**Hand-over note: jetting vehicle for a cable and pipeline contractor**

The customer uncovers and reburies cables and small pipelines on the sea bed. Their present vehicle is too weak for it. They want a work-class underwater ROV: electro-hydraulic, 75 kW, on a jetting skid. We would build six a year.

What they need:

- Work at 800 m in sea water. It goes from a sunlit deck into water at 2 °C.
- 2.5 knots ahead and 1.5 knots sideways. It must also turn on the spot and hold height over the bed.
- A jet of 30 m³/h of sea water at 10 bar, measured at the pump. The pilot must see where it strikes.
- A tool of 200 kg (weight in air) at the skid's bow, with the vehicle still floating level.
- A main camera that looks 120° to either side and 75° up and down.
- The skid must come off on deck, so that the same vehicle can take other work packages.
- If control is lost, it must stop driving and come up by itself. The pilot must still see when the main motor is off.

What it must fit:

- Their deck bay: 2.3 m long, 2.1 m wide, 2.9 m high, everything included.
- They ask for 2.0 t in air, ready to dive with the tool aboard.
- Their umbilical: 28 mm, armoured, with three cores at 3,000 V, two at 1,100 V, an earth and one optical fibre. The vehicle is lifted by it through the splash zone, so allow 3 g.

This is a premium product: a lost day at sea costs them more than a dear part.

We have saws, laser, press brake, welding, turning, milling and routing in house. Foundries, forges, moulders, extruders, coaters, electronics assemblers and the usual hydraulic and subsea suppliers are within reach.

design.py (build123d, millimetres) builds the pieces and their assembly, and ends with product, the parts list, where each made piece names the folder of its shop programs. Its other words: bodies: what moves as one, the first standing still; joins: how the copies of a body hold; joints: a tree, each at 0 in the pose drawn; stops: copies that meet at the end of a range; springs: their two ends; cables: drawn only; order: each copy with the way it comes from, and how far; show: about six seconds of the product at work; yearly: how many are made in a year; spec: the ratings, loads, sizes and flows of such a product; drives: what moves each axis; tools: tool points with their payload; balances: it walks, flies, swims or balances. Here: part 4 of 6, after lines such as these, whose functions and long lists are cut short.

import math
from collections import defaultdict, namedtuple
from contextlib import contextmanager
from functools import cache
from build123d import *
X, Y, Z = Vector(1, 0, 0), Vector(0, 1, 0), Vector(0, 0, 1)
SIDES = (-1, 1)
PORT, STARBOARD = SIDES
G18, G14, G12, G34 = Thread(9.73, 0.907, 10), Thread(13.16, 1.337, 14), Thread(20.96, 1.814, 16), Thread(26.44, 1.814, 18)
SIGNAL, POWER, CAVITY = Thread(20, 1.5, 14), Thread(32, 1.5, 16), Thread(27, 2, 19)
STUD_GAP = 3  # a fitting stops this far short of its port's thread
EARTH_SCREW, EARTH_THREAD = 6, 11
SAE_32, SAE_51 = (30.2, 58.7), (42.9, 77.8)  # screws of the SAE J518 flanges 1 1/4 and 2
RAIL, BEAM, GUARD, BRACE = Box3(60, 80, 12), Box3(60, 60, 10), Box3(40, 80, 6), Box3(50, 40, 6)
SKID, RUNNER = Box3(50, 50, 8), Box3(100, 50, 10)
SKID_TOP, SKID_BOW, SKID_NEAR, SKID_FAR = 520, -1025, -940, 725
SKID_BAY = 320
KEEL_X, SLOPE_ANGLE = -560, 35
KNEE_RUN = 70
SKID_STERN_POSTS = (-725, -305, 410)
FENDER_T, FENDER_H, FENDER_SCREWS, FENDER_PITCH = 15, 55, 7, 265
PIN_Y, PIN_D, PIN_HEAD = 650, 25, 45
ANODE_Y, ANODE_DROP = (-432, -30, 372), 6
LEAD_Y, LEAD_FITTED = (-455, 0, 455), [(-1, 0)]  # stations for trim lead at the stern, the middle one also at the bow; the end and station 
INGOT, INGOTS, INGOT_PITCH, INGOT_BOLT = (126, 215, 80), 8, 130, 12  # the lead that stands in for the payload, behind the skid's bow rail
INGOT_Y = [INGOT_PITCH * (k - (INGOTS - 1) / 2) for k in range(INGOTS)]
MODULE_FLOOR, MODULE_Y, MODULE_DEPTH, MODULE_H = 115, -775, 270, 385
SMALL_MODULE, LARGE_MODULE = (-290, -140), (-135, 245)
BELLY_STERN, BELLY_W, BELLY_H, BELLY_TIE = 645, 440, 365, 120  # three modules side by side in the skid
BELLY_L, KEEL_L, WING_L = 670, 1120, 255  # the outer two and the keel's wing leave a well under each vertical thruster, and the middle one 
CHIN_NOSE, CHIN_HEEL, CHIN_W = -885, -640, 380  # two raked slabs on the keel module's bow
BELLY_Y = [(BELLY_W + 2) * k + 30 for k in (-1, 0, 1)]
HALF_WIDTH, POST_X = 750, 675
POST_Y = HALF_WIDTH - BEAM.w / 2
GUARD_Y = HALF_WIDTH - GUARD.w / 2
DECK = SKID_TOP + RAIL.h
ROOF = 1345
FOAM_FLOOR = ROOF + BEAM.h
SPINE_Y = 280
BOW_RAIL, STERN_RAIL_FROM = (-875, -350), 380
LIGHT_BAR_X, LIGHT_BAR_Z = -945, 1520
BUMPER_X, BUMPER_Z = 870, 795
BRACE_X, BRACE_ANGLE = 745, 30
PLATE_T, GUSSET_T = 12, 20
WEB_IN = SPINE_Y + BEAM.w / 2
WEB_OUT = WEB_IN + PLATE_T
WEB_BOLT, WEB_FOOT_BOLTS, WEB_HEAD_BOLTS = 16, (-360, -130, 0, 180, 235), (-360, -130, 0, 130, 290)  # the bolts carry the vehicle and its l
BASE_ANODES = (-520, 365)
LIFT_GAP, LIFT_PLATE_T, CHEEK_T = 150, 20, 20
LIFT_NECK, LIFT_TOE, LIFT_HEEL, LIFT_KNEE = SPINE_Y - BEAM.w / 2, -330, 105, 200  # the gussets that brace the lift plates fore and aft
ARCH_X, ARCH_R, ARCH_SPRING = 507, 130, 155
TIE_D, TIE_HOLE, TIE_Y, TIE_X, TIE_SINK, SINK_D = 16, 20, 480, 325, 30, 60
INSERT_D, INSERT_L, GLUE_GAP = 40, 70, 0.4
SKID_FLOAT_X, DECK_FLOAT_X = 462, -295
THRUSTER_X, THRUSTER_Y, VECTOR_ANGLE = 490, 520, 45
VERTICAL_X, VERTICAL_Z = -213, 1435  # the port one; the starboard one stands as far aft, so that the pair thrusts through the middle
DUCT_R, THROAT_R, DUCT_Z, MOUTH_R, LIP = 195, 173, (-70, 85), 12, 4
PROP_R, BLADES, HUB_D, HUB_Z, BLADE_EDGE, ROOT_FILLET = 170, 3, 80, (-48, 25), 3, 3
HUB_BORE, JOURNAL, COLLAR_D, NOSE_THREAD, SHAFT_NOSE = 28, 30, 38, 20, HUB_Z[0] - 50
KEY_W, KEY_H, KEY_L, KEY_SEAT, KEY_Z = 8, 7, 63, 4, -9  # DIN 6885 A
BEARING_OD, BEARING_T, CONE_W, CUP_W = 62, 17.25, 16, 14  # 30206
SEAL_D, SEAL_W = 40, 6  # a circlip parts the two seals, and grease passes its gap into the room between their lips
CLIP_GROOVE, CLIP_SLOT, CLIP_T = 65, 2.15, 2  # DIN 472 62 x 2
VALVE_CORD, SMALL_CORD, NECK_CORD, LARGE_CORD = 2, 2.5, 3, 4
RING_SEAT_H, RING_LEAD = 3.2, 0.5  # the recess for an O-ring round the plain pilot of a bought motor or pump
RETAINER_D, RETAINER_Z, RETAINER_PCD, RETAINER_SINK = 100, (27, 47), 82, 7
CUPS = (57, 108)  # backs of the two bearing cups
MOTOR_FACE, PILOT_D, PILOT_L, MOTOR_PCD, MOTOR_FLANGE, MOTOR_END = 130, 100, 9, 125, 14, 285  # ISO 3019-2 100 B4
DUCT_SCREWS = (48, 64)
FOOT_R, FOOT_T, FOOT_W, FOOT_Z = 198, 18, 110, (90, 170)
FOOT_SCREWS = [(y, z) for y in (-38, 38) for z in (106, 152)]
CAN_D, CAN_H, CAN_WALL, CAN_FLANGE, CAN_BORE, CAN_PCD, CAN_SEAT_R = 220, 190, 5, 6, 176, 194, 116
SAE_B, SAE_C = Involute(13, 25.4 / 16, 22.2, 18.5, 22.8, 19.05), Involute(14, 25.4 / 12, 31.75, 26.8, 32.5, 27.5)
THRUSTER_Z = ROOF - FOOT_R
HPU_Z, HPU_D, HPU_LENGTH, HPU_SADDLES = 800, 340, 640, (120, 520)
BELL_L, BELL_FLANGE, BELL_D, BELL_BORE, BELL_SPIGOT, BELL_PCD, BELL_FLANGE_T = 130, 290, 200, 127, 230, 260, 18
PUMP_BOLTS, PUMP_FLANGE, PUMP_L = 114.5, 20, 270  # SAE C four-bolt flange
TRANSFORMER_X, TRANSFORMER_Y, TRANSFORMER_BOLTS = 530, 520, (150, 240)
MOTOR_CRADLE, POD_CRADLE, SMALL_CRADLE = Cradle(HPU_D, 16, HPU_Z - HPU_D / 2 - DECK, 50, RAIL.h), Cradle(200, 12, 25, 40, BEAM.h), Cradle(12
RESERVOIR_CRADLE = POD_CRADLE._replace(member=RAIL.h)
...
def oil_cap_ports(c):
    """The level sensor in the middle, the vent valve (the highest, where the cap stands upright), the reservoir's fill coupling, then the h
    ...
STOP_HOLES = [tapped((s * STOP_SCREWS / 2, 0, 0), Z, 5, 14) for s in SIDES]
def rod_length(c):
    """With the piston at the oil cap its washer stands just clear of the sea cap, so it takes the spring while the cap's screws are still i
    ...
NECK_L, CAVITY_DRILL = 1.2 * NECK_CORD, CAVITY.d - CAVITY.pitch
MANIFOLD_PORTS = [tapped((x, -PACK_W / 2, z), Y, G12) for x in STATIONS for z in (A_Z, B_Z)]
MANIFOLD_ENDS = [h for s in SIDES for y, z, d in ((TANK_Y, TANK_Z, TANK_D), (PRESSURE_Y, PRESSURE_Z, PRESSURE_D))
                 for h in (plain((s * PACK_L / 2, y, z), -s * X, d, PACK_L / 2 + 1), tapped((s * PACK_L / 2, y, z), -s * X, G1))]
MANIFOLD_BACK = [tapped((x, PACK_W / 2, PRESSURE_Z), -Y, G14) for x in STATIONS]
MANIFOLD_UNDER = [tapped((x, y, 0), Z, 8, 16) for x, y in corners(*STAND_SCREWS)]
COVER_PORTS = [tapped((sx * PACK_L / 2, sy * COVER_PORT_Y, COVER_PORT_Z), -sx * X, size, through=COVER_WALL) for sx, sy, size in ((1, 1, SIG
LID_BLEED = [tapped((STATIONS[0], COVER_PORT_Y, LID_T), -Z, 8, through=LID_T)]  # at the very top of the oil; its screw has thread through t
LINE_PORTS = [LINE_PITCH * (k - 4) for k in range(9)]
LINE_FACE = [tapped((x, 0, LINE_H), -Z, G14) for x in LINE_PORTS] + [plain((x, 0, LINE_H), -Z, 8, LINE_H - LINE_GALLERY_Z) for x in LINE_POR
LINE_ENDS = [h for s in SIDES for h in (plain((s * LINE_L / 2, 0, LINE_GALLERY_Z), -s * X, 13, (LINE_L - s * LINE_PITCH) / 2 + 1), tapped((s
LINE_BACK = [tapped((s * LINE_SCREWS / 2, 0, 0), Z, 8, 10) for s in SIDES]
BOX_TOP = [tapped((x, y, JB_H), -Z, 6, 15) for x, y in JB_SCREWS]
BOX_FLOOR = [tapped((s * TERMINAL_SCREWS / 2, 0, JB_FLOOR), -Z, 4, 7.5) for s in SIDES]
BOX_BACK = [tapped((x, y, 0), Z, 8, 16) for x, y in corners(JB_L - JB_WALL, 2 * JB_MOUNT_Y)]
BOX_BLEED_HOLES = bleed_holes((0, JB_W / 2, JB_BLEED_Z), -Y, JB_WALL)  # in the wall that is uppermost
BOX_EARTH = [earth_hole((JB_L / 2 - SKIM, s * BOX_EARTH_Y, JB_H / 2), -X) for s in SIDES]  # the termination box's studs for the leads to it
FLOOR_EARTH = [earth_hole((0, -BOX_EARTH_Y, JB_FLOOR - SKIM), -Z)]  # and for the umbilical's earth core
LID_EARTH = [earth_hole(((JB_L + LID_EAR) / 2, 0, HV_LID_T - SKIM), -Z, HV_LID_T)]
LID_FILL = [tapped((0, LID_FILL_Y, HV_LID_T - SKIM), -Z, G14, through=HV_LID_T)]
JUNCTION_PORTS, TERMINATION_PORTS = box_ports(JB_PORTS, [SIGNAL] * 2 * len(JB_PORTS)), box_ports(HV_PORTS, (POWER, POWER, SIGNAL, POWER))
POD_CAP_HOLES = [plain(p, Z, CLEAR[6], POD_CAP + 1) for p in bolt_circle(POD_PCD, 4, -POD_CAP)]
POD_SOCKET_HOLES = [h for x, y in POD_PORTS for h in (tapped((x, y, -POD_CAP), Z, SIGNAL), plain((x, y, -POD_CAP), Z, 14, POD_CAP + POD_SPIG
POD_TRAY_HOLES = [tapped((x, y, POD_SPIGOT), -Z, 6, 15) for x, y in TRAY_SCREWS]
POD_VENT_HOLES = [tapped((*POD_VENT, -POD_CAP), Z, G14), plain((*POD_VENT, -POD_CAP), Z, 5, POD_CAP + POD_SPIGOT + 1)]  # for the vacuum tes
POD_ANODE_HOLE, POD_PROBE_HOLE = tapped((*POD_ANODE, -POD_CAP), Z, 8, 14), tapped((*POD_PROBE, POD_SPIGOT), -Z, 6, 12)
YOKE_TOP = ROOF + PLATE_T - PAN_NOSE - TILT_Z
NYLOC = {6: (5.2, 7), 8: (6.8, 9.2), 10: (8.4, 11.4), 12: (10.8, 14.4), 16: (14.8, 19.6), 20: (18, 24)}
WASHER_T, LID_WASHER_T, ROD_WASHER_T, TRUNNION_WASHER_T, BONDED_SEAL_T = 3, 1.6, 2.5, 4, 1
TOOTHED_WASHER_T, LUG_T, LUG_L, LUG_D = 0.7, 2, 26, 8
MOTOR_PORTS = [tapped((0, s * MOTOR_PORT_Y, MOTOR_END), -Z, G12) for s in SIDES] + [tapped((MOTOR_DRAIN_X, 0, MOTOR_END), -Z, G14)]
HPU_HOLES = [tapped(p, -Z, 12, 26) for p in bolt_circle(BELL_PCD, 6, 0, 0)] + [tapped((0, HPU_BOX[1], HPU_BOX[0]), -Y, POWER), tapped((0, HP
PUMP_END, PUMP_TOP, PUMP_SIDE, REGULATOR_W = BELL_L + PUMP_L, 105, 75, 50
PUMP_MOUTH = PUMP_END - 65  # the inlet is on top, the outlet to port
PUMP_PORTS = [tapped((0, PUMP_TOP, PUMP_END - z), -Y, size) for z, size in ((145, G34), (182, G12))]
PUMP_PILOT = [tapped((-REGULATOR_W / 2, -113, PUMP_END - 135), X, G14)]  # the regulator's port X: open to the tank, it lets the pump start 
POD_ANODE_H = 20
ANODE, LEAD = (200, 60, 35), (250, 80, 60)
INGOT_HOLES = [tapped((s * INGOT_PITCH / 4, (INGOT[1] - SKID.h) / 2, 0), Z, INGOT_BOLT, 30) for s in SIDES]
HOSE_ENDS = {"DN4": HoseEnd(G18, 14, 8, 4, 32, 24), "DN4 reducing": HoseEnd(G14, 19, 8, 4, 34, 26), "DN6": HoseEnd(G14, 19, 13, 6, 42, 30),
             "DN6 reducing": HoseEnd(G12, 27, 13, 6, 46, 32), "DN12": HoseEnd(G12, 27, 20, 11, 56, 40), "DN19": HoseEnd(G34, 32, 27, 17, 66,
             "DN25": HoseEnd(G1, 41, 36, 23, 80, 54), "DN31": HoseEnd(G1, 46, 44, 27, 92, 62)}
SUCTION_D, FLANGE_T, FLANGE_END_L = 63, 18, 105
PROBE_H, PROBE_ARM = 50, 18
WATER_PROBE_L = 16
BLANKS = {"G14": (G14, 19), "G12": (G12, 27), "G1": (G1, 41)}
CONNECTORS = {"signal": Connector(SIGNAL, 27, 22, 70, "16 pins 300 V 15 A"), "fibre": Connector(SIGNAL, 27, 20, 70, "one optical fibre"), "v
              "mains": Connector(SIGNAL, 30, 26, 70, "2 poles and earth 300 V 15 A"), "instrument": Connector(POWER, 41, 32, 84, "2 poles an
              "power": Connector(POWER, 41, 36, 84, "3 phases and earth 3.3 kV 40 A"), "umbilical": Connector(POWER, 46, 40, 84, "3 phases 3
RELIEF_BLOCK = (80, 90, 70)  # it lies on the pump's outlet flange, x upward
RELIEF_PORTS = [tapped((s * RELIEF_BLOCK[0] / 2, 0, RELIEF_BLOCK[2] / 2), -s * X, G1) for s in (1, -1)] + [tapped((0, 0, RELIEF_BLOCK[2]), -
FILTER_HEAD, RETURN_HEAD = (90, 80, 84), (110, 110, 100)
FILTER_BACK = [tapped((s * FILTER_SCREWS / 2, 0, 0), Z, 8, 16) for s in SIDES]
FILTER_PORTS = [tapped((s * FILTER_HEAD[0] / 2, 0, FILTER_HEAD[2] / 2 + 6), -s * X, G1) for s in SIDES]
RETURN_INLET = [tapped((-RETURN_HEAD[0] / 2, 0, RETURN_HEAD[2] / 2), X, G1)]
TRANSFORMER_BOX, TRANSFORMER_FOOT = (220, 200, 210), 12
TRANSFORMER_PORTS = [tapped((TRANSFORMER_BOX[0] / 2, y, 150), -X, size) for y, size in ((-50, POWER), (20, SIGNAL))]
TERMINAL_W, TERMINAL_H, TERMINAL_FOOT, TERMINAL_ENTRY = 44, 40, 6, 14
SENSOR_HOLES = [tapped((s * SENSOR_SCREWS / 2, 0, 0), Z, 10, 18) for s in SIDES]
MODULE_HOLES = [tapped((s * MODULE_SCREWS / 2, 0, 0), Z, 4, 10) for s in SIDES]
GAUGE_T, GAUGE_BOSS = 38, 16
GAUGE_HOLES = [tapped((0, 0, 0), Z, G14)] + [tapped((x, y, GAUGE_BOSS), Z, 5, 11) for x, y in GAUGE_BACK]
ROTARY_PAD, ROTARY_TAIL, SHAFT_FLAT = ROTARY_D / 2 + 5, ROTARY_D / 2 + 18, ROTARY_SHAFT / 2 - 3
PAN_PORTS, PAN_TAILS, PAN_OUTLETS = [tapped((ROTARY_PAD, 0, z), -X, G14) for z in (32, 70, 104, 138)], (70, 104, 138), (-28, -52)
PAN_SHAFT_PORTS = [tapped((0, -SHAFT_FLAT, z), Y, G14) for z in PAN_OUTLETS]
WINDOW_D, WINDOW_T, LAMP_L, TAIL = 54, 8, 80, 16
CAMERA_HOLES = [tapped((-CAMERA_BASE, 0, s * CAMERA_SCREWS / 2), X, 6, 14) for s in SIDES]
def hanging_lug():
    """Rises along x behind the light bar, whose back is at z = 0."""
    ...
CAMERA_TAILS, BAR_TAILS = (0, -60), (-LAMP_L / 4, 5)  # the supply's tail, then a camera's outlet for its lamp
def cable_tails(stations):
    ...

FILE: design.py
@cache
def make_window():
    with BuildPart() as glass:
        barrel(WINDOW_D, 0, WINDOW_T)
    return glass.part


SONAR_L = 130

@cache
def make_sonar():
    with BuildPart() as sonar:
        add(facing((30, 0, -8), -X) * Solid.revolve((Plane.XZ * outline([(0, 0), (36, 0), (36, SONAR_L), (42, SONAR_L), (42, SONAR_L + 65, 25), (0, SONAR_L + 65)])).face(), 360, Axis.Z))
        cable_tails(BAR_TAILS[:1])
        hanging_lug()
    return sonar.part


# ---------------------------------------------------------------- the build: where each copy stands, and how it gets there

PLACES, BODIES, STEPS, JOINS = defaultdict(list), defaultdict(list), [[]], []
JOINTS, DRIVES, STOPS, SPRINGS = [], [], [], []
MOUTHS = {}  # where a hose, cable or wire starts: body, point, direction
BOLT_LENGTHS = (20, 25, 30, 35, 40, 45, 50, 55, 60, 65, 70, 80, 90, 100, 110, 120, 130, 140, 150, 160, 180, 200)


def numbers(vector):
    return [round(v, 4) + 0 for v in vector]


def point(at, p):
    return (at * Pos(Vector(p))).position


def way(at, direction):
    return point(at, direction) - at.position


def place(name, at, body="frame"):
    PLACES[name].append(at)
    copy = f"{name}-{len(PLACES[name])}"
    if body != "frame":
        BODIES[body].append(copy)
    return copy


def put(copies, *moves):
    """One step of the order; the moves lead from the place outward."""
    step = {"put": copies}
    if len(moves) == 1:
        step.update({"from": numbers(moves[0].normalized()), "travel": round(moves[0].length)})
    elif moves:
        step["path"] = [numbers(move) for move in moves]
    STEPS[-1].append(step)
    return copies


def fit(name, at, *moves, body="frame"):
    return put([place(name, at, body)], *moves)[0]


@contextmanager
def group(name, *moves):
    """What is built on the bench first."""
    STEPS.append([])
    yield
    steps = STEPS.pop()
    STEPS[-1].append({"group": name, "steps": steps})
    put([f"@{name}"], *moves)


def join(kind, copy, *others):
    JOINS.extend([copy, other, kind] for other in others)


def weld(name, at, move, *others):
    """TIG fillets, all round where the torch reaches."""
    copy = fit(name, at, move)
    join("weld", copy, *others)
    return copy


def screws(kind, d, length, at, seats, inward, body="frame", clear=5, then=()):
    out = -way(at, inward)
    return put([place(f"{kind} M{d}x{length}", at * facing(Vector(seat), -Vector(inward)), body) for seat in seats], out * (length + clear), *then)


def nuts(d, at, seats, outward, clear=10):
    return put([place(f"Lock nut M{d}", at * facing(Vector(seat), outward)) for seat in seats], way(at, outward) * (2 * d + clear))


def bolted(d, at, seats, inward, grip, kind="Bolt", clear=10, then=()):
    """Bolts through that grip, with their lock nuts."""
    length = next(n for n in BOLT_LENGTHS if n >= grip + NYLOC[d][1] + 1)
    for seat in seats:
        screws(kind, d, length, at, [seat], inward, clear=12, then=then)
        nuts(d, at, [Vector(seat) + inward * grip], inward, clear)


def o_ring(bore, cord, at, z, travel, body="frame"):
    """The ring in a gland(), stretched over from that side."""
    return fit(f"O-ring {bore - 1.6 * cord - 0.5:.0f}x{cord}", at * Pos(0, 0, z), way(at, Z) * travel, body=body)


def mouth(name, at, p, direction, body="frame"):
    MOUTHS[name] = (body, point(at, p), way(at, direction))


def hose_end(name, size, at, hole, toward=None, body="frame"):
    """A straight end in a port, or an elbow that points toward."""
    end, seat = HOSE_ENDS[size], at * facing(hole.at, -hole.along, toward)
    fit(f"Hose {'elbow' if toward else 'end'} {size}", seat, way(seat, Z) * (end.thread.length + 2), body=body)
    mouth(name, seat, (end.length, 0, end.rise) if toward else (0, 0, end.length), X if toward else Z, body)


def blank(size, at, holes):
    put([place(f"Port plug {size}", at * facing(h.at, -h.along)) for h in holes], -way(at, holes[0].along) * (BLANKS[size][0].length + 2))


def screw_in(name, at, holes):
    """Plugs, valves and couplings on a G1/4 stud."""
    put([place(name, at * facing(h.at, -h.along)) for h in holes], -way(at, holes[0].along) * (G14.length + 2))


def sensor(name, kind, at, hole, toward):
    seat = at * facing(hole.at, -hole.along, toward)
    fit(kind, seat, way(seat, Z) * (G14.length + 2))
    for label, s in zip(("in", "out"), SIDES):
        mouth(f"{name} {label}", seat, (s * PROBE_ARM, 0, PROBE_H), s * X)


def flange_end(name, seat):
    fit("Flange end DN51", seat, way(seat, Z) * 20)
    screws("Cap screw", 12, 40, seat, [(x, y, FLANGE_T) for x, y in corners(*SAE_51)], -Z)
    mouth(name, seat, (0, 0, FLANGE_END_L), Z)


def bleed_plug(at, holes):
    fit("Bleed plug", at * facing(holes[0].at + holes[0].along / 2, -holes[0].along), -way(at, holes[0].along) * 12)


def lid_screws(length, at, seats):
    """On washers, as most lids are acrylic."""
    put([place("Lid washer", at * Pos(Vector(seat))) for seat in seats], way(at, Z) * 10)
    screws("Cap screw", 6, length, at, [Vector(seat) + Z * LID_WASHER_T for seat in seats], -Z)


def connector(name, size, at, hole):
    seat = at * facing(hole.at, -hole.along)
    fit(f"Socket {size}", seat, way(seat, Z) * 18)
    fit(f"Plug {size}", seat, way(seat, Z) * 20)
    mouth(name, seat, (0, 0, CONNECTORS[size].length), Z)
    mouth(f"{name} pins", seat, (0, 0, STUD_GAP - CONNECTORS[size].thread.length), -Z)


def earth_stud(name, at, hole, toward, body="frame"):
    """A ring lug, screwed down on a toothed washer that bites the bare metal."""
    seat = at * facing(hole.at, -hole.along, toward)
    lug = seat * Pos(0, 0, TOOTHED_WASHER_T)
    fit("Toothed washer", seat, way(seat, Z) * 10, body=body)
    fit("Earth lug", lug, way(seat, Z) * 10, body=body)
    screws("Cap screw", EARTH_SCREW, 12, lug, [(0, 0, LUG_T)], -Z, body)
    mouth(name, lug, (LUG_L, 0, LUG_D / 2 + LUG_T / 4), X, body)


def fit_instrument(name, at, move, labels, length=LAMP_L, stations=BAR_TAILS, body="frame"):
    """A lamp or camera with its window, or the sonar; labels name its tails."""
    window = [place(f"{name} window", at * Pos(0, 0, length / 2 - WINDOW_T - 2), body)] if name != "Sonar" else []
    put([place(name, at, body), *window], move)
    for label, z in zip(labels, stations):
        mouth(label, at, (0, -CAMERA_D / 2 - TAIL, z), -Y, body)


def shaft_joint(name, at, motor, rated, peak, rpm, on="frame", limits=None):
    JOINTS.append({"name": name, "type": "hinge", "on": on, "moves": name, "at": numbers(at.position), "axis": numbers(way(at, Z)), **({"range": limits} if limits else {})})
    DRIVES.append({"joint": name, "by": motor, "rated": rated, "peak": peak, "speed": 6 * rpm, "brake": False})


WORLD = Location()


def lengthwise(y, z):
    return Pos(0, y, z)


def across(x, z):
    return Pos(x, 0, z) * Rot(0, 0, 90)


def standing(x, y):
    return facing((x, y, 0), X, Z)


def sloping(x, y, z, angle):
    return facing((x, y, z), -Y, (math.cos(math.radians(angle)), 0, math.sin(math.radians(angle))))


def foam_tie(x, y, seat, under, length, pillar=None):
    """A rod through the foam and the member below it, with a nut at each end; pillar turns a guard pillar on in place of the top nut."""
    fit(f"Tie rod M{TIE_D}x{length}", Pos(x, y, seat + 25), Z * length)
    fit("Foam washer", Pos(x, y, seat), Z * 40)
    top = fit("Guard pillar", facing((x, y, seat + WASHER_T), Z, pillar), Z * 40) if pillar else nuts(TIE_D, WORLD, [(x, y, seat + WASHER_T)], Z)
    nuts(TIE_D, WORLD, [(x, y, under)], -Z)
    return top


def fit_inserts(module, b, at):
    for centre in b.inserts:
        join("glue", fit("Foam insert", at * Pos(centre), -way(at, Z) * (INSERT_L + 10)), module)


def build_skid_foam():
    """The modules slide in from the bow, and the payload's lead goes in after them."""
    port, keel, starboard = (Pos(0, y, RUNNER.w) for y in BELLY_Y)
    for label, name, b, lane in (("port", "Belly module", BELLY_BLOCK, port), ("middle", "Keel module", KEEL_BLOCK, keel), ("starboard", "Belly module", BELLY_BLOCK, starboard * Rot(0, 0, 180))):
        at = lane * Pos(BELLY_STERN - b.width / 2, -BELLY_W / 2)
        with group(f"{label} skid foam", Z * 2, -X * 1700):
            module = fit(name, at)
            fit_inserts(module, b, at)
            if b == KEEL_BLOCK:
                join("glue", fit("Keel wing", lane * Pos(BELLY_STERN - WING_L / 2, BELLY_W / 2), Y * 50), module)
                chin = [fit("Chin slab", lane * Pos(0, BELLY_W / 2 - CHIN_W * (k + 0.5)), -X * 450) for k in range(2)]
                join("glue", chin[0], module)
                join("glue", chin[1], module, chin[0])
        screws("Bolt", TIE_D, 90, at, [(*centre, -SKID.h) for centre in b.inserts], Z)
    for y in INGOT_Y:
        at = facing((SKID_BOW + SKID.w, y, SKID_TOP - INGOT[1] / 2), X, Y)
        fit("Payload lead", at, -Z * (INGOT[1] + 10))
        screws("Bolt", INGOT_BOLT, 70, at, [h.at - Z * SKID.w for h in INGOT_HOLES], Z)


def build_skid():
    top, floor = SKID_TOP - SKID.h / 2, RUNNER.w - SKID.h / 2
    runners = {PORT: fit("Skid runner", sloping(0, SKID_NEAR, RUNNER.w / 2, 0))}
    floors = {x: weld("Skid floor rail", across(x, floor), Z * 100, runners[PORT]) for x in (-SKID_BAY, SKID_BAY, POST_X)}
    runners[STARBOARD] = weld("Skid runner", sloping(0, SKID_FAR, RUNNER.w / 2, 0), Y * 100, *floors.values())
    weld("Module bearer", lengthwise(MODULE_Y, MODULE_FLOOR - RUNNER.h / 2), Z * 100, floors[-SKID_BAY], floors[SKID_BAY])
    rails = []
    for side, y, name in ((PORT, SKID_NEAR, "Skid port rail"), (STARBOARD, SKID_FAR, "Skid starboard rail")):
        slope = weld("Skid slope", sloping(KEEL_CENTRE, y, RUNNER.w / 2, -SLOPE_ANGLE), -X * 100, runners[side])
        posts = [weld("Skid bow post", standing(SKID_BOW + SKID.w / 2, y), -X * 100, slope)] + [weld("Skid post", standing(x, y), Z * 100, runners[side]) for x in floors]
        weld("Skid knee", sloping(POST_X - SKID.w / 2 - KNEE_RUN, y, RUNNER.w, 45), Y * side * 100, runners[side], posts[-1])
        rails.append(weld(name, lengthwise(y, top), Z * 100, *posts))
    stern_posts = [weld("Skid post", standing(POST_X, y), Z * 100, floors[POST_X]) for y in SKID_STERN_POSTS]
    cross = {x: weld("Skid cross rail", across(x, top), Z * 100, *rails) for x in (SKID_BOW + SKID.w / 2, -SKID_BAY, SKID_BAY)}
    weld("Skid pin rail", across(-POST_X, top), Z * 100, *rails)
    weld("Skid pin rail", across(POST_X, top), Z * 100, *rails, *stern_posts)
    weld("Pump bed", Pos(0, 0, SKID_TOP), Z * 100, rails[0], cross[SKID_BAY])
    arm = Pos(ARM_X, 0, ARM_Z) * Rot(0, -ARM_RAKE, 0) * Rot(180, 0, 0)
    weld("Camera arm", arm, Z * 100, rails[0])
    weld("Float boss", Pos(SKID_FLOAT_X, SKID_NEAR, RUNNER.w), Z * 100, runners[PORT])
    fender = facing((0, SKID_NEAR - SKID.w / 2, SKID_TOP - FENDER_H / 2), -Y, X)
    fit("Fender", fender, -Y * 50)
    screws("Countersunk screw", 6, 25, fender, [h.at for h in FENDER_HOLES], -Z)
    pad = across(-SKID_BAY, SKID_TOP)
    fit("Wear pad", pad, Z * 50)
    bolted(6, pad, [h.at - Y * h.at.Y for h in PAD_HOLES], -Z, FENDER_T + SKID.h, "Countersunk screw")
    for sx in SIDES:
        face, level = sx * (SKID_BAY - SKID.w / 2), floor - ANODE_DROP
        put([place("Anode", facing((face, y, level), -sx * X, Y)) for y in ANODE_Y], -sx * X * 100)
        bolted(10, WORLD, [(face - sx * (ANODE[2] - 10), y, level) for y in ANODE_Y], sx * X, ANODE[2] - 10 + SKID.w)
    build_skid_foam()
    for name, y, labels in (("Nozzle camera", NOZZLE_CAMERA_Y, ("nozzle camera", "nozzle camera outlet")), ("Lamp", NOZZLE_LAMP_Y, ["nozzle lamp"])):
        fit_instrument(name, arm * Pos(-INSTRUMENT_DROP, -y), Z * 150, labels)
        screws("Cap screw", 10, 30, arm, [(0, -y, PLATE_T)], -Z)
    for name, ends in (("Small skid module", SMALL_MODULE), ("Large skid module", LARGE_MODULE)):
        fit(name, Pos(sum(ends) / 2, MODULE_Y - MODULE_DEPTH / 2, MODULE_FLOOR), Z * 450)
    for x in MODULE_TIES:
        foam_tie(x, MODULE_Y, MODULE_FLOOR + MODULE_H - TIE_SINK, MODULE_FLOOR - RUNNER.h, 455)


def build_core_frame():
    base, top, guard = SKID_TOP + RAIL.h / 2, ROOF + BEAM.h / 2, ROOF + GUARD.h / 2
    sides = {PORT: fit("Base side rail", lengthwise(-POST_Y, base))}
    ends = [weld("Base cross rail", across(s * POST_X, base), Z * 100, sides[PORT]) for s in SIDES]
    sides[STARBOARD] = weld("Base side rail", lengthwise(POST_Y, base), Y * 100, *ends)
    inner = [weld("Base inner rail", lengthwise(s * SPINE_Y, base), Z * 100, *ends) for s in SIDES]
    for x in HPU_SADDLES:
        weld("Motor bearer", across(x, base), Z * 100, *inner)
    for s in SIDES:
        weld("Bay bearer", across(TRANSFORMER_X + s * TRANSFORMER_BOLTS[0] / 2, base), Z * 100, inner[1], sides[STARBOARD])
    posts = {(sx, sy): weld("Stern post" if sx > 0 else "Bow post", standing(sx * POST_X, sy * POST_Y), Z * 100, sides[sy]) for sx in SIDES for sy in SIDES}
    beams = {sx: weld("Top beam", across(sx * POST_X, top), Z * 100, posts[sx, PORT], posts[sx, STARBOARD]) for sx in SIDES}
    spines = {sy: weld("Spine rail", lengthwise(sy * SPINE_Y, top), Z * 100, *beams.values()) for sy in SIDES}
    for (sx, sy), turn in {(1, 1): Rot(0, 0, 0), (-1, -1): Rot(0, 0, 180), (1, -1): Rot(180, 0, 0), (-1, 1): Rot(0, 180, 0)}.items():
        weld("Thruster gusset", Pos(0, 0, ROOF + GUSSET_T * (sx != sy)) * turn, -Z * 100, beams[sx], spines[sy])
    for sy in SIDES:
        weld("Thruster bracket", facing((sided(sy, VERTICAL_X), sy * WEB_IN, 0), -sy * Y, sy * X), Z * 100, spines[sy])
    lifts = [weld("Lift plate", facing((x, 0, 0), X, Y), Z * 100, *spines.values()) for x in (-LIFT_GAP / 2, LIFT_GAP / 2 - LIFT_PLATE_T)]
    for sy in SIDES:
        out = Vector(0, sy * LIFT_SLOPE.Z, -LIFT_SLOPE.Y).normalized()
        foot = Vector(0, sy * LIFT_NECK, FOAM_FLOOR) + out * PLATE_T * (sy == STARBOARD)
        weld("Lift gusset", facing(foot, -sy * out, X), out * 10 + Z * 100, spines[sy], *lifts)
    stub = weld("Filter stub", lengthwise(0, top), X * 100, beams[1])
    weld("Filter plate", facing((RETURN_FILTER_X, 0, 0), X, Y), X * 100, stub)
    weld("Nose plate", Pos(PAN_X, 0, ROOF), -X * 100, beams[-1])
    bow_stubs, stern_stubs = [], []
    for sy in SIDES:
        y, out = sy * GUARD_Y, Y * sy * 100
        weld("Stern side rail", lengthwise(y, guard), out, beams[1], posts[1, sy])
        rail = weld("Bow side rail", lengthwise(y, guard), out, beams[-1], posts[-1, sy])
        step = weld("Bow step", standing(BOW_RAIL[0] + GUARD.h / 2, y), out, rail)
        bow_stubs.append(weld("Bow stub", lengthwise(y, LIGHT_BAR_Z), out, step))
        stern_stubs.append(weld("Bumper stub", lengthwise(y, BUMPER_Z), out, posts[1, sy]))
        weld("Bumper brace", sloping(BRACE_X, y, DECK, 90 - BRACE_ANGLE), out, sides[sy], stern_stubs[-1])
        weld("Float boss", Pos(BUMPER_X, y, BUMPER_Z + GUARD.h / 2), Z * 100, stern_stubs[-1])
    weld("Light bar", across(LIGHT_BAR_X, LIGHT_BAR_Z), -X * 100, *bow_stubs)
    weld("Bumper bar", across(BUMPER_X, BUMPER_Z), X * 100, *stern_stubs)
    weld("Float post", Pos(DECK_FLOAT_X, -POST_Y, DECK), Z * 100, sides[PORT])


def pin_skid():
    spots = corners(2 * POST_X, 2 * PIN_Y)
    put([place("Skid pin", Pos(x, y, DECK)) for x, y in spots], Z * 180)
    put([place("Washer", Pos(x, y, SKID_UNDER - WASHER_T)) for x, y in spots], -Z * 50)
    nuts(PIN_THREAD, WORLD, [(x, y, SKID_UNDER - WASHER_T) for x, y in spots], -Z)
    for sy in SIDES:
        face, level = sy * (SPINE_Y - RAIL.w / 2), SKID_TOP + RAIL.h / 2
        put([place("Anode", facing((x, face, level), -sy * Y, X)) for x in BASE_ANODES], -sy * Y * 100)
        bolted(10, WORLD, [(x, face - sy * (ANODE[2] - 10), level) for x in BASE_ANODES], sy * Y, ANODE[2] - 10 + RAIL.w)
    for end, y in LEAD_FITTED:
        at = facing((end * (POST_X + RAIL.w / 2), y, level), end * X, Y)
        fit("Trim weight", at, end * X * 100)
        bolted(10, at, [(0, 0, LEAD[2] - 10)], -Z, LEAD[2] - 10 + RAIL.w)


def saddles(name, stations):
    return [fit(f"{name} saddle", at, way(at, Y) * 60) for at in stations]


def straps(name, c, stations):
    for at in stations:
        fit(f"{name} strap", at, way(at, Y) * (u_bolt_leg(c) + c.d / 2))
        nuts(c.rod, at, [(x, -c.d / 2 - c.under - c.member, 0) for x in legs(c)], -Y, 2)


def build_power_unit():
    at, name = facing((0, 0, HPU_Z), -X, -Y), "main pump"
    axis, stations = way(at, Z), [at * Pos(0, 0, -x) for x in HPU_SADDLES]
    saddles("Motor", stations)
    with group("power unit", Z * 90, -X * 1750):
        motor = put([place("Electric motor", at), place("Electric motor shaft", at, name)])
        fit("Pump coupling", at, axis * 60, body=name)
        screws("Set screw", 6, 12, at, [(SAE_C.major / 2 + 12, 0, COUPLING_LOCK[0].at.Z)], -X, name)
        with group("bell housing", axis * 130):
            fit("Bell housing", at)
            bleed_plug(at, BELL_BLEED_HOLES)
            o_ring(BELL_SPIGOT, SMALL_CORD, at, BELL_RING_Z, -20)
        screws("Cap screw", 12, 40, at, [h.at + Z * BELL_FLANGE_T for h in BELL_MOTOR_HOLES], -Z)
        with group("pump", axis * 90):
            put([place("Main pump", at), place("Main pump shaft", at, name)])
            o_ring(ring_seat(BELL_BORE), SMALL_CORD, at, BELL_L - RING_SEAT_H / 2, -80)
        screws("Cap screw", 12, 40, at, [h.at + Z * PUMP_FLANGE for h in BELL_PUMP_HOLES], -Z)
    straps("Motor", MOTOR_CRADLE, stations)
    shaft_joint(name, at, motor, 400, 800, 1780)
    connector("motor supply", "power", at, HPU_HOLES[-2])
    hose_end("motor oil", "DN4", at, HPU_HOLES[-1], Z)
    sensor("motor sensor", "Oil sensor", at, BELL_SENSOR, Z)
    flange_end("pump suction", at * facing((0, PUMP_TOP, PUMP_MOUTH), Y, X))
    for label, size, hole in zip(("pump top-up", "pump drain"), ("DN19", "DN12"), PUMP_PORTS):
        hose_end(label, size, at, hole, X)
    hose_end("pump pilot", "DN6", at, PUMP_PILOT[0])
    block = at * facing((PUMP_SIDE, 0, PUMP_MOUTH), X, Y)
    fit("Relief valve", block, -Y * 30)
    screws("Cap screw", 10, 90, block, [(x, y, RELIEF_BLOCK[2]) for x, y in corners(*SAE_32)], -Z)
    hose_end("pump outlet", "DN25", block, RELIEF_PORTS[0])
    hose_end("relief", "DN25", block, RELIEF_PORTS[1], Z - Y)
    sensor("pressure sensor", "Pressure sensor", block, RELIEF_PORTS[2], Y)
    at = facing((RETURN_FILTER_X, 0, RETURN_FILTER_Z), -X, -Y)
    fit("Return filter", at, -X * 200)
    screws("Cap screw", 8, 25, at, [h.at - Z * PLATE_T for h in FILTER_BACK], Z)
    hose_end("return filter in", "DN31", at, RETURN_INLET[0], Z)
    flange_end("return filter out", at * Pos(0, 0, RETURN_HEAD[2]))


def build_compensator(label, kind, c, at, move, hoses):
    """hoses: the size of each hose and the way its elbow points; a port without one is plugged. The spring is caged on its rod under a bench press, and goes in as a pack."""
    axis, far, name = way(at, Z), at * Pos(0, 0, c.length) * Rot(180, 0, 0), f"{label} piston"
    ends = [c.reserve - c.stroke, c.reserve]
    seat = COMP_SPIGOT - ends[0]
    crown = at * Pos(0, 0, seat + PISTON_CROWN)
    with group(label, move):
        fit(f"{kind} tube", at)
        with group(f"{label} oil cap", -axis * 40):
            cap = fit(f"{kind} oil cap", at)
            o_ring(c.bore, LARGE_CORD, at, COMP_SPIGOT / 2, 20)
        screws("Cap screw", c.screw, 25, at, comp_circle(c, -COMP_CAP), Z)
        with group(f"{label} spring pack", axis * c.length):
            plunger = fit(f"{kind} piston", at * Pos(0, 0, seat), body=name)
            fit(f"O-ring {c.bore - 2 * SEAL_GROOVE - 0.4:.0f}x{LARGE_CORD}", at * Pos(0, 0, seat + PISTON_CROWN / 2), -axis * 30, body=name)
            for band, z, side in (("slipper seal", PISTON_CROWN / 2, -1), ("guide ring", GUIDES_Z[0], -1), ("guide ring", GUIDES_Z[1], 1), ("scraper ring", SCRAPER_Z, 1)):
                fit(f"{kind} {band}", at * Pos(0, 0, seat + z), side * axis * 30, body=name)
            screws("Set screw", ROD_SCREW, 35, crown, [(0, 0, 19)], -Z, name)
            fit(f"{kind} rod", crown, axis * 40, body=name)
            coil_copy = fit(f"{kind} spring", far * Pos(0, 0, COMP_SPIGOT), axis * c.length)
            with group(f"{label} sea cap", axis * c.length):
                fit(f"{kind} sea cap", far)
                stop = fit(f"{kind} stop", far * Pos(0, 0, COMP_SPIGOT), -axis * 20)
                screws("Countersunk screw", 5, 40, far, [h.at - Z * COMP_CAP for h in STOP_HOLES], Z)
            fit("Rod washer", crown * Pos(0, 0, rod_length(c)), axis * 10, body=name)
            screws("Cap screw", ROD_SCREW, 20, crown, [(0, 0, rod_length(c) + ROD_WASHER_T)], -Z, name)
        screws("Cap screw", c.screw, 25, far, comp_circle(c, -COMP_CAP), Z)
        level, vent, *ports = oil_cap_ports(c)
        sensor(f"{label} level", "Level sensor", at, level, X + Y)
        screw_in("Vent valve", at, [vent])
        if c == RESERVOIR:
            screw_in("Fill coupling", at, [ports.pop(0)])
        for k, (hole, (size, toward)) in enumerate(zip(ports, hoses)):
            hose_end(f"{label} {k + 1}", size, at, hole, toward)
        for hole in ports[len(hoses):]:
            bleed_plug(at, [hole])
    JOINTS.append({"name": name, "type": "slide", "on": "frame", "moves": name, "at": numbers(point(at, (0, 0, seat))), "axis": numbers(axis), "range": ends, "holds_by": "load"})
    STOPS.extend({"joint": name, "at": end, "between": [plunger, other]} for end, other in zip(ends, (cap, stop)))
    SPRINGS.append({"copy": coil_copy, "from": ["frame", numbers(point(far, (0, 0, COMP_SPIGOT)))], "to": [name, numbers(point(at, (0, 0, seat + PISTON_CROWN)))]})


def gasket(name, at, z):
    return fit(name, at * Pos(0, 0, z + (GASKET_GAP - GASKET_T) / 2), way(at, Z) * 30)


def build_box(label, kind, terminals, lid, at, ports, sizes):
    out = way(at, Z)
    with group(label, out * 50):
        fit(kind, at)
        fit(terminals, at * Pos(0, 0, JB_FLOOR), out * JB_H)
        screws("Cap screw", 4, 12, at, [h.at + Z * TERMINAL_FOOT for h in BOX_FLOOR], -Z)
        for name, (size, hole) in enumerate(zip(sizes, ports), 1):
            connector(f"{label} {name}", size, at, hole)
            mouth(f"{label} {name} terminal", at, (0.8 * hole.at.X, math.copysign(TERMINAL_W / 2, hole.at.Y), JB_FLOOR + TERMINAL_ENTRY), -hole.along)
        if kind == "Termination box":
            earth_stud("floor earth", at, FLOOR_EARTH[0], X)
            mouth("earth terminal", at, (0.4 * TERMINAL_SCREWS, -TERMINAL_W / 2, JB_FLOOR + TERMINAL_ENTRY), -Y)
        hose_end(f"{label} oil", "DN4", at, ports[-1], -Y)
        bleed_plug(at, BOX_BLEED_HOLES)
        gasket("Box gasket", at, JB_H)
        name, t = lid
        fit(name, at * Pos(0, 0, JB_H + GASKET_GAP), out * 30)
        lid_screws(t + 15, at, [h.at + Z * (GASKET_GAP + t) for h in BOX_TOP])
    screws("Cap screw", 8, 25, at, [h.at - Z * PLATE_T for h in BOX_BACK], Z)


def build_web(side):
    label, out = "port" if side == PORT else "starboard", Y * side

    def outer(x, z):
        return facing((x, side * WEB_OUT, z), out, -side * X)

    with group(f"{label} web", out * 175, Z * 950):
        fit(f"{label.title()} web", facing((0, max(side * WEB_IN, side * WEB_OUT), 0), -Y, X))
        if side == PORT:
            at = facing((FILTER_X, -WEB_IN, FILTER_Z), Y, -X)
            fit("Filter", at, Y * 50)
            screws("Cap screw", 8, 25, at, [h.at - Z * PLATE_T for h in FILTER_BACK], Z)
            for name, hole, toward in zip(("out", "in"), FILTER_PORTS, (-Y, Z - Y)):
                hose_end(f"filter {name}", "DN25", at, hole, toward)
            build_box("junction box", "Junction box", "Signal terminals", ("Box lid", LID_T), outer(JB_X, JB_Z), JUNCTION_PORTS, ["signal"] * 2 * len(JB_PORTS))
        else:
            at = outer(sided(side, JB_X), JB_Z)
            build_box("termination box", "Termination box", "Power terminals", ("Termination lid", HV_LID_T), at, TERMINATION_PORTS, ("power", "instrument", "fibre", "umbilical"))
            lid = at * Pos(0, 0, JB_H + GASKET_GAP)
            screw_in("Fill coupling", lid, LID_FILL)
            earth_stud("lid earth", lid, LID_EARTH[0], -Y)
            for name, hole, s in zip(("lower", "upper"), BOX_EARTH, SIDES):
                earth_stud(f"{name} box earth", at, hole, s * Y)
        block = outer(sided(side, LINE_X), LINE_Z)
        fit("Line block", block, out * 50)
        screws("Cap screw", 8, 20, block, [h.at - Z * PLATE_T for h in LINE_BACK], Z)
        for k, x in enumerate(COMP_X):  # oil cap up, so that air rises to the vent valve and grit falls out of the sea cap
            can = facing((x, side * (WEB_IN - SMALL_CRADLE.under - COMPENSATOR.d / 2), COMP_TOP), -Z, side * X)
            stations = [can * Pos(0, 0, z) for z in COMP_STRAPS]
            saddles("Small", stations)
            build_compensator(f"{label} compensator {k + 1}", "Compensator", COMPENSATOR, can, -out * 60, [("DN4", Y)] * (1 if (side, k) == (STARBOARD, 0) else 2))
            straps("Small", SMALL_CRADLE, stations)
    for stations, z, then in ((WEB_FOOT_BOLTS, SKID_TOP + RAIL.h / 2, (Z * 120, out * 500)), (WEB_HEAD_BOLTS, ROOF + BEAM.h / 2, ())):
        bolted(WEB_BOLT, WORLD, [(x, side * WEB_OUT, z) for x in stations], -out, PLATE_T + BEAM.w, then=then)
    first, *ports = LINE_FACE[:len(LINE_PORTS)]
    if side == PORT:
        blank("G14", block, [first, ports.pop()])
    else:
        screw_in("Fill coupling", block, [first])
    for k, hole in enumerate(ports):
        hose_end(f"{label} block {k + 1}", "DN6" if side == PORT else "DN4 reducing", block, hole, -side * Y)
    for k, hole in enumerate(LINE_ENDS[1::2]):
        if side == STARBOARD or k:
            blank("G12", block, [hole])
        else:
            hose_end(f"{label} block end", "DN12", block, hole, -Y)


def mount_board(name, at, holes):
    """Standoffs, the board and its screws."""
    up = way(at, Z)
    put([place("Standoff", at * Pos(x, y)) for x, y in holes], up * 10)
    fit(name, at * Pos(0, 0, STANDOFF_H), up * 20)
    screws("Button screw", 3, 6, at, [(x, y, STANDOFF_H + BOARD_T) for x, y in holes], -Z)


PACK_VALVES = {"tool pack": ["Fine valve"] * 2 + ["Servo valve"] * 6, "thruster pack": ["Servo valve"] * 8}

def build_pack(label, side, services, capped=()):
    """services: the name and hose size of each station in use, by its number; capped: those of them that use only their port A."""
    at = Pos(sided(side, PACK_X), side * PACK_Y, PACK_Z)
    stand = at * Rot(0, 0, 90 + 90 * side)
    cover, lid = at * Pos(0, 0, MANIFOLD_H + GASKET_GAP), MANIFOLD_H + COVER_H + 2 * GASKET_GAP
    with group(label, Z * 80, Y * side * 500):
        fit("Manifold", at)
        fit("Pack stand", stand, -Z * 30)
        screws("Cap screw", 8, 20, at, [h.at - Z * STAND_T for h in MANIFOLD_UNDER], Z)
        screw_in("Screw plug", at, MANIFOLD_BACK[:-1] if side == PORT else MANIFOLD_BACK)
        for k, (valve, x) in enumerate(zip(PACK_VALVES[label], STATIONS)):
            station = at * Pos(x, VALVE_Y)
            with group(f"{label} valve {k + 1}", Z * MANIFOLD_H):
                fit(valve, station * Pos(0, 0, MANIFOLD_H))
                o_ring(CAVITY_MOUTH, NECK_CORD, station, MANIFOLD_H - NECK_L / 2, -100)
                for d, top in CAVITY_LANDS:
                    o_ring(d, VALVE_CORD, station, top - LAND_L / 2, -60)
        mount_board("Valve board", at * Pos(0, VALVE_BOARD_Y, MANIFOLD_H), VALVE_BOARD_HOLES)
        fit("Pack gasket", at * Pos(0, 0, MANIFOLD_H + (GASKET_GAP - GASKET_T) / 2), Z * 100)
        fit("Pack cover", cover, Z * 100)
        gasket("Pack gasket", cover, COVER_H)
        fit("Pack lid", at * Pos(0, 0, lid), Z * 30)
        lid_screws(140, at, [(x, y, lid + LID_T) for x, y in PACK_SCREWS])
        bleed = at * Pos(0, 0, lid) * Pos(LID_BLEED[0].at)
        fit("Bonded seal", bleed, Z * 10)
        screws("Cap screw", 8, 20, bleed, [(0, 0, BONDED_SEAL_T)], -Z)
        if side == PORT:
            arm = at * facing((0, -PACK_W / 2, 0), -Y, X)
            fit("Gauge arm", arm, -Y * 30)
            screws("Cap screw", 6, 20, arm, [(x, z, GAUGE_ARM_T) for x, z in GAUGE_SCREWS], -Z)
            gauge = arm * Pos(GAUGE_X, GAUGE_Z, GAUGE_ARM_T - GAUGE_BOSS)
            put([place("Gauge", gauge), place("Gauge dial", gauge)], -Y * 30)
            screws("Cap screw", 5, 16, gauge, [h.at - Z * GAUGE_ARM_T for h in GAUGE_HOLES[1:]], Z)
            hose_end("gauge", "DN6", gauge, GAUGE_HOLES[0])
    bolted(10, WORLD, [(at.position.X + s * STAND_BOLTS / 2, side * HALF_WIDTH, SKID_TOP + RAIL.h / 2) for s in SIDES], -side * Y, RAIL.w + STAND_T, clear=40)
    near, far = COVER_PORTS[2:][::-side]
    screw_in("Screw plug" if side == PORT else "Fill coupling", cover, COVER_PORTS[1:2])
    hose_end(f"{label} oil", "DN4", cover, near, -side * Y)
    if side == PORT:
        hose_end(f"{label} oil on", "DN4", cover, far, Y + Z)
    else:
        bleed_plug(cover, [far])
    unused = [k for k in range(len(MANIFOLD_PORTS)) if k // 2 not in services or (k % 2 and k // 2 in capped)]
    blank("G12", at, [MANIFOLD_PORTS[k] for k in unused])
    for k, hole in enumerate(MANIFOLD_PORTS):
        if k not in unused:
            name, size = services[k // 2]
            hose_end(f"{name} valve {'AB'[k % 2]}", size, at, hole)
    ends = dict(zip(("fore tank", "fore pressure", "aft tank", "aft pressure"), MANIFOLD_ENDS[1::2]))
    for name, hole in ends.items():
        if (side, name) == (STARBOARD, "aft pressure"):
            blank("G1", at, [hole])
        else:
            hose_end(f"{label} {name}", "DN31" if (side, name) == (STARBOARD, "fore tank") else "DN25", at, hole, -side * Y)
    connector(f"{label} signal", "signal", cover, COVER_PORTS[0])
    if side == PORT:
        hose_end("gauge port", "DN6", at, MANIFOLD_BACK[-1], Z)
    board = at * Pos(0, VALVE_BOARD_Y, MANIFOLD_H + STANDOFF_H + BOARD_T)
    mouth(f"{label} board", board, (*VALVE_INLET, 0), Z)
    for k, x in enumerate(STATIONS):
        mouth(f"{label} valve {k + 1}", at, (x, VALVE_Y + 17, MANIFOLD_H + 61), Y)
        mouth(f"{label} output {k + 1}", board, (*VALVE_OUTPUTS[k], 0), Z)


THRUSTER_CC, JETTING_CC, VALVE_LITRES, SUPPLY_BAR = 45, 10, 50, 210
JET_BAR = 10  # the jetting motor's 15 kW drive 30 m3/h at this pressure, and the nozzle passes that


def motor_ratings(cc):
    """Rated and peak N m, alike as the pump holds its pressure, and rpm at a valve's full flow; the pump feeds four motors nearly fully at a time."""
    torque = round(0.9 * cc * SUPPLY_BAR / (20 * math.pi))
    return torque, torque, round(950 * VALVE_LITRES / cc, -1)


def fit_motor(name, kind, shaft, turn, elbows):
    """A hydraulic motor on its pilot, turned so that its three hose ends point the right way."""
    at = shaft * Rot(0, 0, turn)
    with group(f"{name} motor", way(at, Z) * 60):
        motor = put([place(f"{kind} motor", at), place(f"{kind} motor shaft", shaft, name)])
        o_ring(ring_seat(PILOT_D), SMALL_CORD, at, MOTOR_FACE - RING_SEAT_H / 2, -50)
    screws("Cap screw", 10, 30, at, bolt_circle(MOTOR_PCD, 4, MOTOR_FACE + MOTOR_FLANGE), -Z)
    for label, size, hole in zip(("A", "B", "drain"), ("DN12", "DN12", "DN6"), MOTOR_PORTS):
        hose_end(f"{name} {label}", size, at, hole, -X if elbows else None)
    return motor


def build_thruster(name, at, motor_turn, moves, vertical=False):
    axis = way(at, Z)

    def bearing(seat, travel):
        rings = put([place("Bearing cup", seat), place("Bearing cone", seat, name)], -axis * travel)
        join("press", rings[0], spider)
        return rings[1]

    with group(name, *moves):
        spider = fit("Spider", at)
        cones = [bearing(at * Pos(0, 0, CUPS[1]) * Rot(180, 0, 0), 80)]
        shaft = fit("Propeller shaft", at, -axis * 80, body=name)
        cones.append(bearing(at * Pos(0, 0, CUPS[0]), 180))
        join("press", shaft, *cones)
        fit("Bearing shim", at * Pos(0, 0, RETAINER_END), -axis * 160)
        o_ring(SLEEVE_BORE, SMALL_CORD, at, SLEEVE_RING_Z, -155, name)
        fit("Seal sleeve", at, -axis * 160, body=name)
        with group(f"{name} seals", -axis * 160):
            retainer = fit("Seal retainer", at)
            join("press", fit("Oil seal", at * Pos(0, 0, SEAL_FLOOR - SEAL_W), -axis * 25), retainer)
            fit("Circlip", at * Pos(0, 0, SEAL_FACE + SEAL_W) * Rot(0, 0, -90), -axis * 20)
            join("press", fit("Sea seal", at * Pos(0, 0, SEAL_FACE + SEAL_W) * Rot(180, 0, 0), -axis * 25), retainer)
            fit("Circlip", at * Pos(0, 0, SEAL_FACE - CLIP_T), -axis * 10)
            o_ring(BEARING_OD, SMALL_CORD, at, RETAINER_RING_Z, 15)
        screws("Cap screw", 6, 25, at, [h.at + Z * RETAINER_SINK for h in RETAINER_HOLES], Z)
        bleed_plug(at, GREASE_HOLES)
        fit("Key", at * facing((HUB_BORE / 2 - KEY_SEAT, 0, KEY_Z), X, Z), way(at, X) * 20, body=name)
        fit("Propeller", at, -axis * 130, body=name)
        fit("Washer", at * Pos(0, 0, HUB_Z[0] - WASHER_T), -axis * 60, body=name)
        fit(f"Lock nut M{NOSE_THREAD}", at * facing((0, 0, HUB_Z[0] - WASHER_T), -Z), -axis * 60, body=name)
        fit("Propeller cap", at, -axis * 60, body=name)
        screws("Set screw", 6, 25, at, [CAP_LOCK[0].at - X * 5], -X, name, 12)
        fit("Duct", at, -axis * 220)
        for angle in VANE_ANGLES:
            screws("Countersunk screw", 6, 35, at, [polar(DUCT_R, angle, z) for z in DUCT_SCREWS], -polar(1, angle))
        motor = fit_motor(name, "Thruster", at, motor_turn, not vertical)
        hose_end(f"{name} bearings", "DN4", at, SPIDER_FEED_HOLES[0], Y if vertical else Z)
        bleed_plug(at, SPIDER_BLEED_HOLES)
        if vertical:
            fit("Motor guard", at * Pos(0, 0, MOTOR_FACE), axis * 250)
            screws("Cap screw", 6, 16, at, [h.at + Z * CAN_FLANGE for h in SPIDER_CAN_HOLES], -Z)
    grip, length = (GUSSET_T + PLATE_T, 50) if vertical else (GUSSET_T, 35)
    screws("Bolt", 12, length, at, [(FOOT_R + grip, y, z) for y, z in FOOT_SCREWS], -X)  # a spanner reaches them under the foam
    shaft_joint(name, at, motor, *motor_ratings(THRUSTER_CC))


def build_thrusters():
    for sx, end in zip(SIDES, ("bow", "stern")):
        for sy, side in zip(SIDES, ("port", "starboard")):
            shaft = polar(1, -VECTOR_ANGLE)
            at = facing((sx * THRUSTER_X, sy * THRUSTER_Y, THRUSTER_Z), (sx * shaft.X, sy * shaft.Y, 0), Z)
            build_thruster(f"{side} {end} thruster", at, -90 * sx * sy, (-Z * 25, -Y * sy * 25, X * sx * 800))
    for sy, side in zip(SIDES, ("port", "starboard")):
        build_thruster(f"{side} vertical thruster", facing((sided(sy, VERTICAL_X), sy * THRUSTER_Y, VERTICAL_Z), Z, -sy * Y), 0, (Z * 400,), vertical=True)


def build_transformer():
    at = Pos(TRANSFORMER_X, TRANSFORMER_Y, DECK)
    with group("transformer", Z * 250, X * 600):
        fit("Transformer", at)
        connector("transformer in", "instrument", at, TRANSFORMER_PORTS[0])
        connector("transformer out", "mains", at, TRANSFORMER_PORTS[1])
    bolted(10, at, [(x, y, TRANSFORMER_FOOT) for x, y in corners(*TRANSFORMER_BOLTS)], -Z, TRANSFORMER_FOOT + RAIL.h)


def build_depth_sensor():
    at = facing((BUMPER_X - GUARD.w / 2, SENSOR_Y, BUMPER_Z), -X, -Y)
    fit("Depth sensor", at, -X * 20, Z * 300)
    screws("Bolt", 10, 55, at, [h.at - Z * GUARD.w for h in SENSOR_HOLES], Z)
    mouth("depth sensor", at, (0, SENSOR_BOX[1] / 2 + 25, SENSOR_BOX[2] / 2), Y)


POD_Z = FOAM_FLOOR + POD_CRADLE.under + POD_D / 2
POD_SOCKETS = ("fibre", "signal", "signal", "mains", "signal", "signal", "video", "video", "video")


def build_pod():
    at = facing((ARCH_X, POD_END_Y, POD_Z), -Y, X)
    stations, far = [at * Pos(0, 0, POD_END_Y + s * SPINE_Y) for s in SIDES], at * Pos(0, 0, POD_L) * Rot(180, 0, 0)

    def on_tray(z):
        return at * facing((0, TRAY_Y, z), Y, X)

    saddles("Pod", stations)
    with group("pod", Z * 250):
        fit("Pod tube", at)
        with group("pod blank end", -Y * 50):
            fit("Pod blank cap", far)
            o_ring(POD_SEAT, LARGE_CORD, far, POD_SPIGOT / 2, 20)
        screws("Cap screw", 6, 35, far, [h.at for h in POD_CAP_HOLES], Z)
        with group("pod chassis", Y * POD_L):
            fit("Pod connector cap", at)
            o_ring(POD_SEAT, LARGE_CORD, at, POD_SPIGOT / 2, 20)
            fit("Pod tray", at, -Y * 30)
            screws("Cap screw", 6, 16, at, [h.at + Z * TRAY_T for h in POD_TRAY_HOLES], -Z)
            fit("Water probe", at * Pos(POD_PROBE_HOLE.at), -Y * 15)
            mouth("water probe", at, POD_PROBE_HOLE.at + Z * WATER_PROBE_L, Z)
            mount_board("Control board", on_tray(CONTROL_BOARD_Z), CONTROL_BOARD_HOLES)
            for name, (x, y) in CONTROL_PLUGS.items():
                mouth(f"board {name}", on_tray(CONTROL_BOARD_Z), (x, y, STANDOFF_H + BOARD_T), Z)
            for name, (z, size) in POD_MODULES.items():
                fit(name, on_tray(z), Z * 30)
                screws("Cap screw", 4, 12, on_tray(z), [h.at - Z * TRAY_T for h in MODULE_HOLES], Z)
                for label, x in MODULE_LEADS.items():
                    mouth(name.lower() + label, on_tray(z), (x, size[1] / 2 - 12, size[2]), Z)
        screws("Cap screw", 6, 35, at, [h.at for h in POD_CAP_HOLES], Z)
        for k, hole in enumerate(POD_SOCKET_HOLES[::2]):
            connector(f"pod {k + 1}", POD_SOCKETS[k], at, hole)
            for name, s in zip(("lower", "upper"), SIDES):
                mouth(f"pod {k + 1} {name} pins", at, hole.at + Vector(0, 5 * s, SIGNAL.length - STUD_GAP), Z)
        screw_in("Screw plug", at, POD_VENT_HOLES[:1])
        fit("Pod anode", at * facing(POD_ANODE_HOLE.at, -Z), Y * 30)
        screws("Cap screw", 8, 30, at, [POD_ANODE_HOLE.at - Z * POD_ANODE_H], Z)
    straps("Pod", POD_CRADLE, stations)


def build_reservoir():
    at = facing((RESERVOIR_X, -RESERVOIR.length / 2, DECK + RESERVOIR_CRADLE.under + RESERVOIR.d / 2), Y, -X)
    stations = [at * Pos(0, 0, RESERVOIR.length / 2 + s * SPINE_Y) for s in SIDES]
    saddles("Pod", stations)
    build_compensator("reservoir", "Reservoir", RESERVOIR, at, Z * 250, [("DN19", Y), ("DN12", Y), ("DN12", None)])
    straps("Reservoir", RESERVOIR_CRADLE, stations)


def build_camera_head():
    head, pan = Pos(PAN_X, 0, TILT_Z), facing((PAN_X, 0, ROOF + PLATE_T), Z, Y)
    tilt, eye = head * facing((0, YOKE_Y, 0), Y, Z), head * facing((0, 0, 0), -X, Z)

    def actuator(name, kind, at, on, wall, limits, ports, tails):
        pair = put([place(kind, at, on), place(f"{kind} shaft", at, name)], way(at, Z) * (PAN_NOSE + 5))
        screws("Cap screw", 6, {PLATE_T: 25, YOKE_T: 20}[wall], at, bolt_circle(ROTARY_PCD, 4, -wall), Z, on)
        for label, hole in zip(ports, PAN_PORTS):
            hose_end(label, "DN6", at, hole, None if on == "frame" else Y, on)
        for label, z in zip(tails, PAN_TAILS):
            mouth(label, at, (-ROTARY_TAIL, 0, z), -X, on)
        shaft_joint(name, at, pair, 40, 40, 5, on, limits)

    actuator("pan", "Pan actuator", pan, "frame", PLATE_T, [-150, 150], ("pan A", "pan B", "union A", "union B"), ("pan feedback", "slip ring feedback", "slip ring video"))
    fit("Pan yoke", head, -Z * 30, body="pan")
    screws("Cap screw", 5, 16, head, bolt_circle(ROTARY_SHAFT_PCD, 4, YOKE_TOP - YOKE_T), Z, "pan")
    for label, hole in zip("BA", PAN_SHAFT_PORTS):
        hose_end(f"pan shaft {label}", "DN6", pan, hole, body="pan")
    for label, s in zip(("video", "feedback"), SIDES):
        mouth(f"pan shaft {label}", pan, (s * ROTARY_SHAFT / 2, 0, sum(PAN_OUTLETS) / 2), s * X, "pan")
    actuator("tilt", "Rotary actuator", tilt, "pan", YOKE_T, [-90, 90], ("tilt A", "tilt B"), ["tilt feedback"])
    fit("Camera cradle", head, -Y * 60, body="tilt")
    screws("Button screw", 5, 16, tilt, bolt_circle(ROTARY_SHAFT_PCD, 4, -ROTARY_NOSE - CRADLE_T), Z, "tilt")
    lamp = head * facing((0, HEAD_LAMP_Y, -2 * CAMERA_BASE - CRADLE_T), -X, -Z)
    for name, at, length, labels, stations in (("Head lamp", lamp, LAMP_L, ["head lamp"], BAR_TAILS), ("Zoom camera", eye, CAMERA_L, ("zoom camera", "zoom camera outlet"), CAMERA_TAILS)):
        fit_instrument(name, at, -X * 200, labels, length, stations, "tilt")
        screws("Cap screw", 6, 16, at, [h.at - X * CRADLE_T for h in CAMERA_HOLES], X, "tilt")
    for k, (name, y) in enumerate([*(("Lamp", y) for y in LAMP_Y), ("Pilot camera", FIXED_CAMERA_Y), ("Sonar", SONAR_Y)]):
        at = facing((LIGHT_BAR_X + GUARD.w / 2, y, LIGHT_BAR_Z - INSTRUMENT_DROP), -X, Z)
        fit_instrument(name, at, -Z * 150, [f"lamp {k + 1}" if name == "Lamp" else name.lower()])
        screws("Bolt", 10, 55, at, [(INSTRUMENT_DROP, 0, GUARD.w)], -Z)
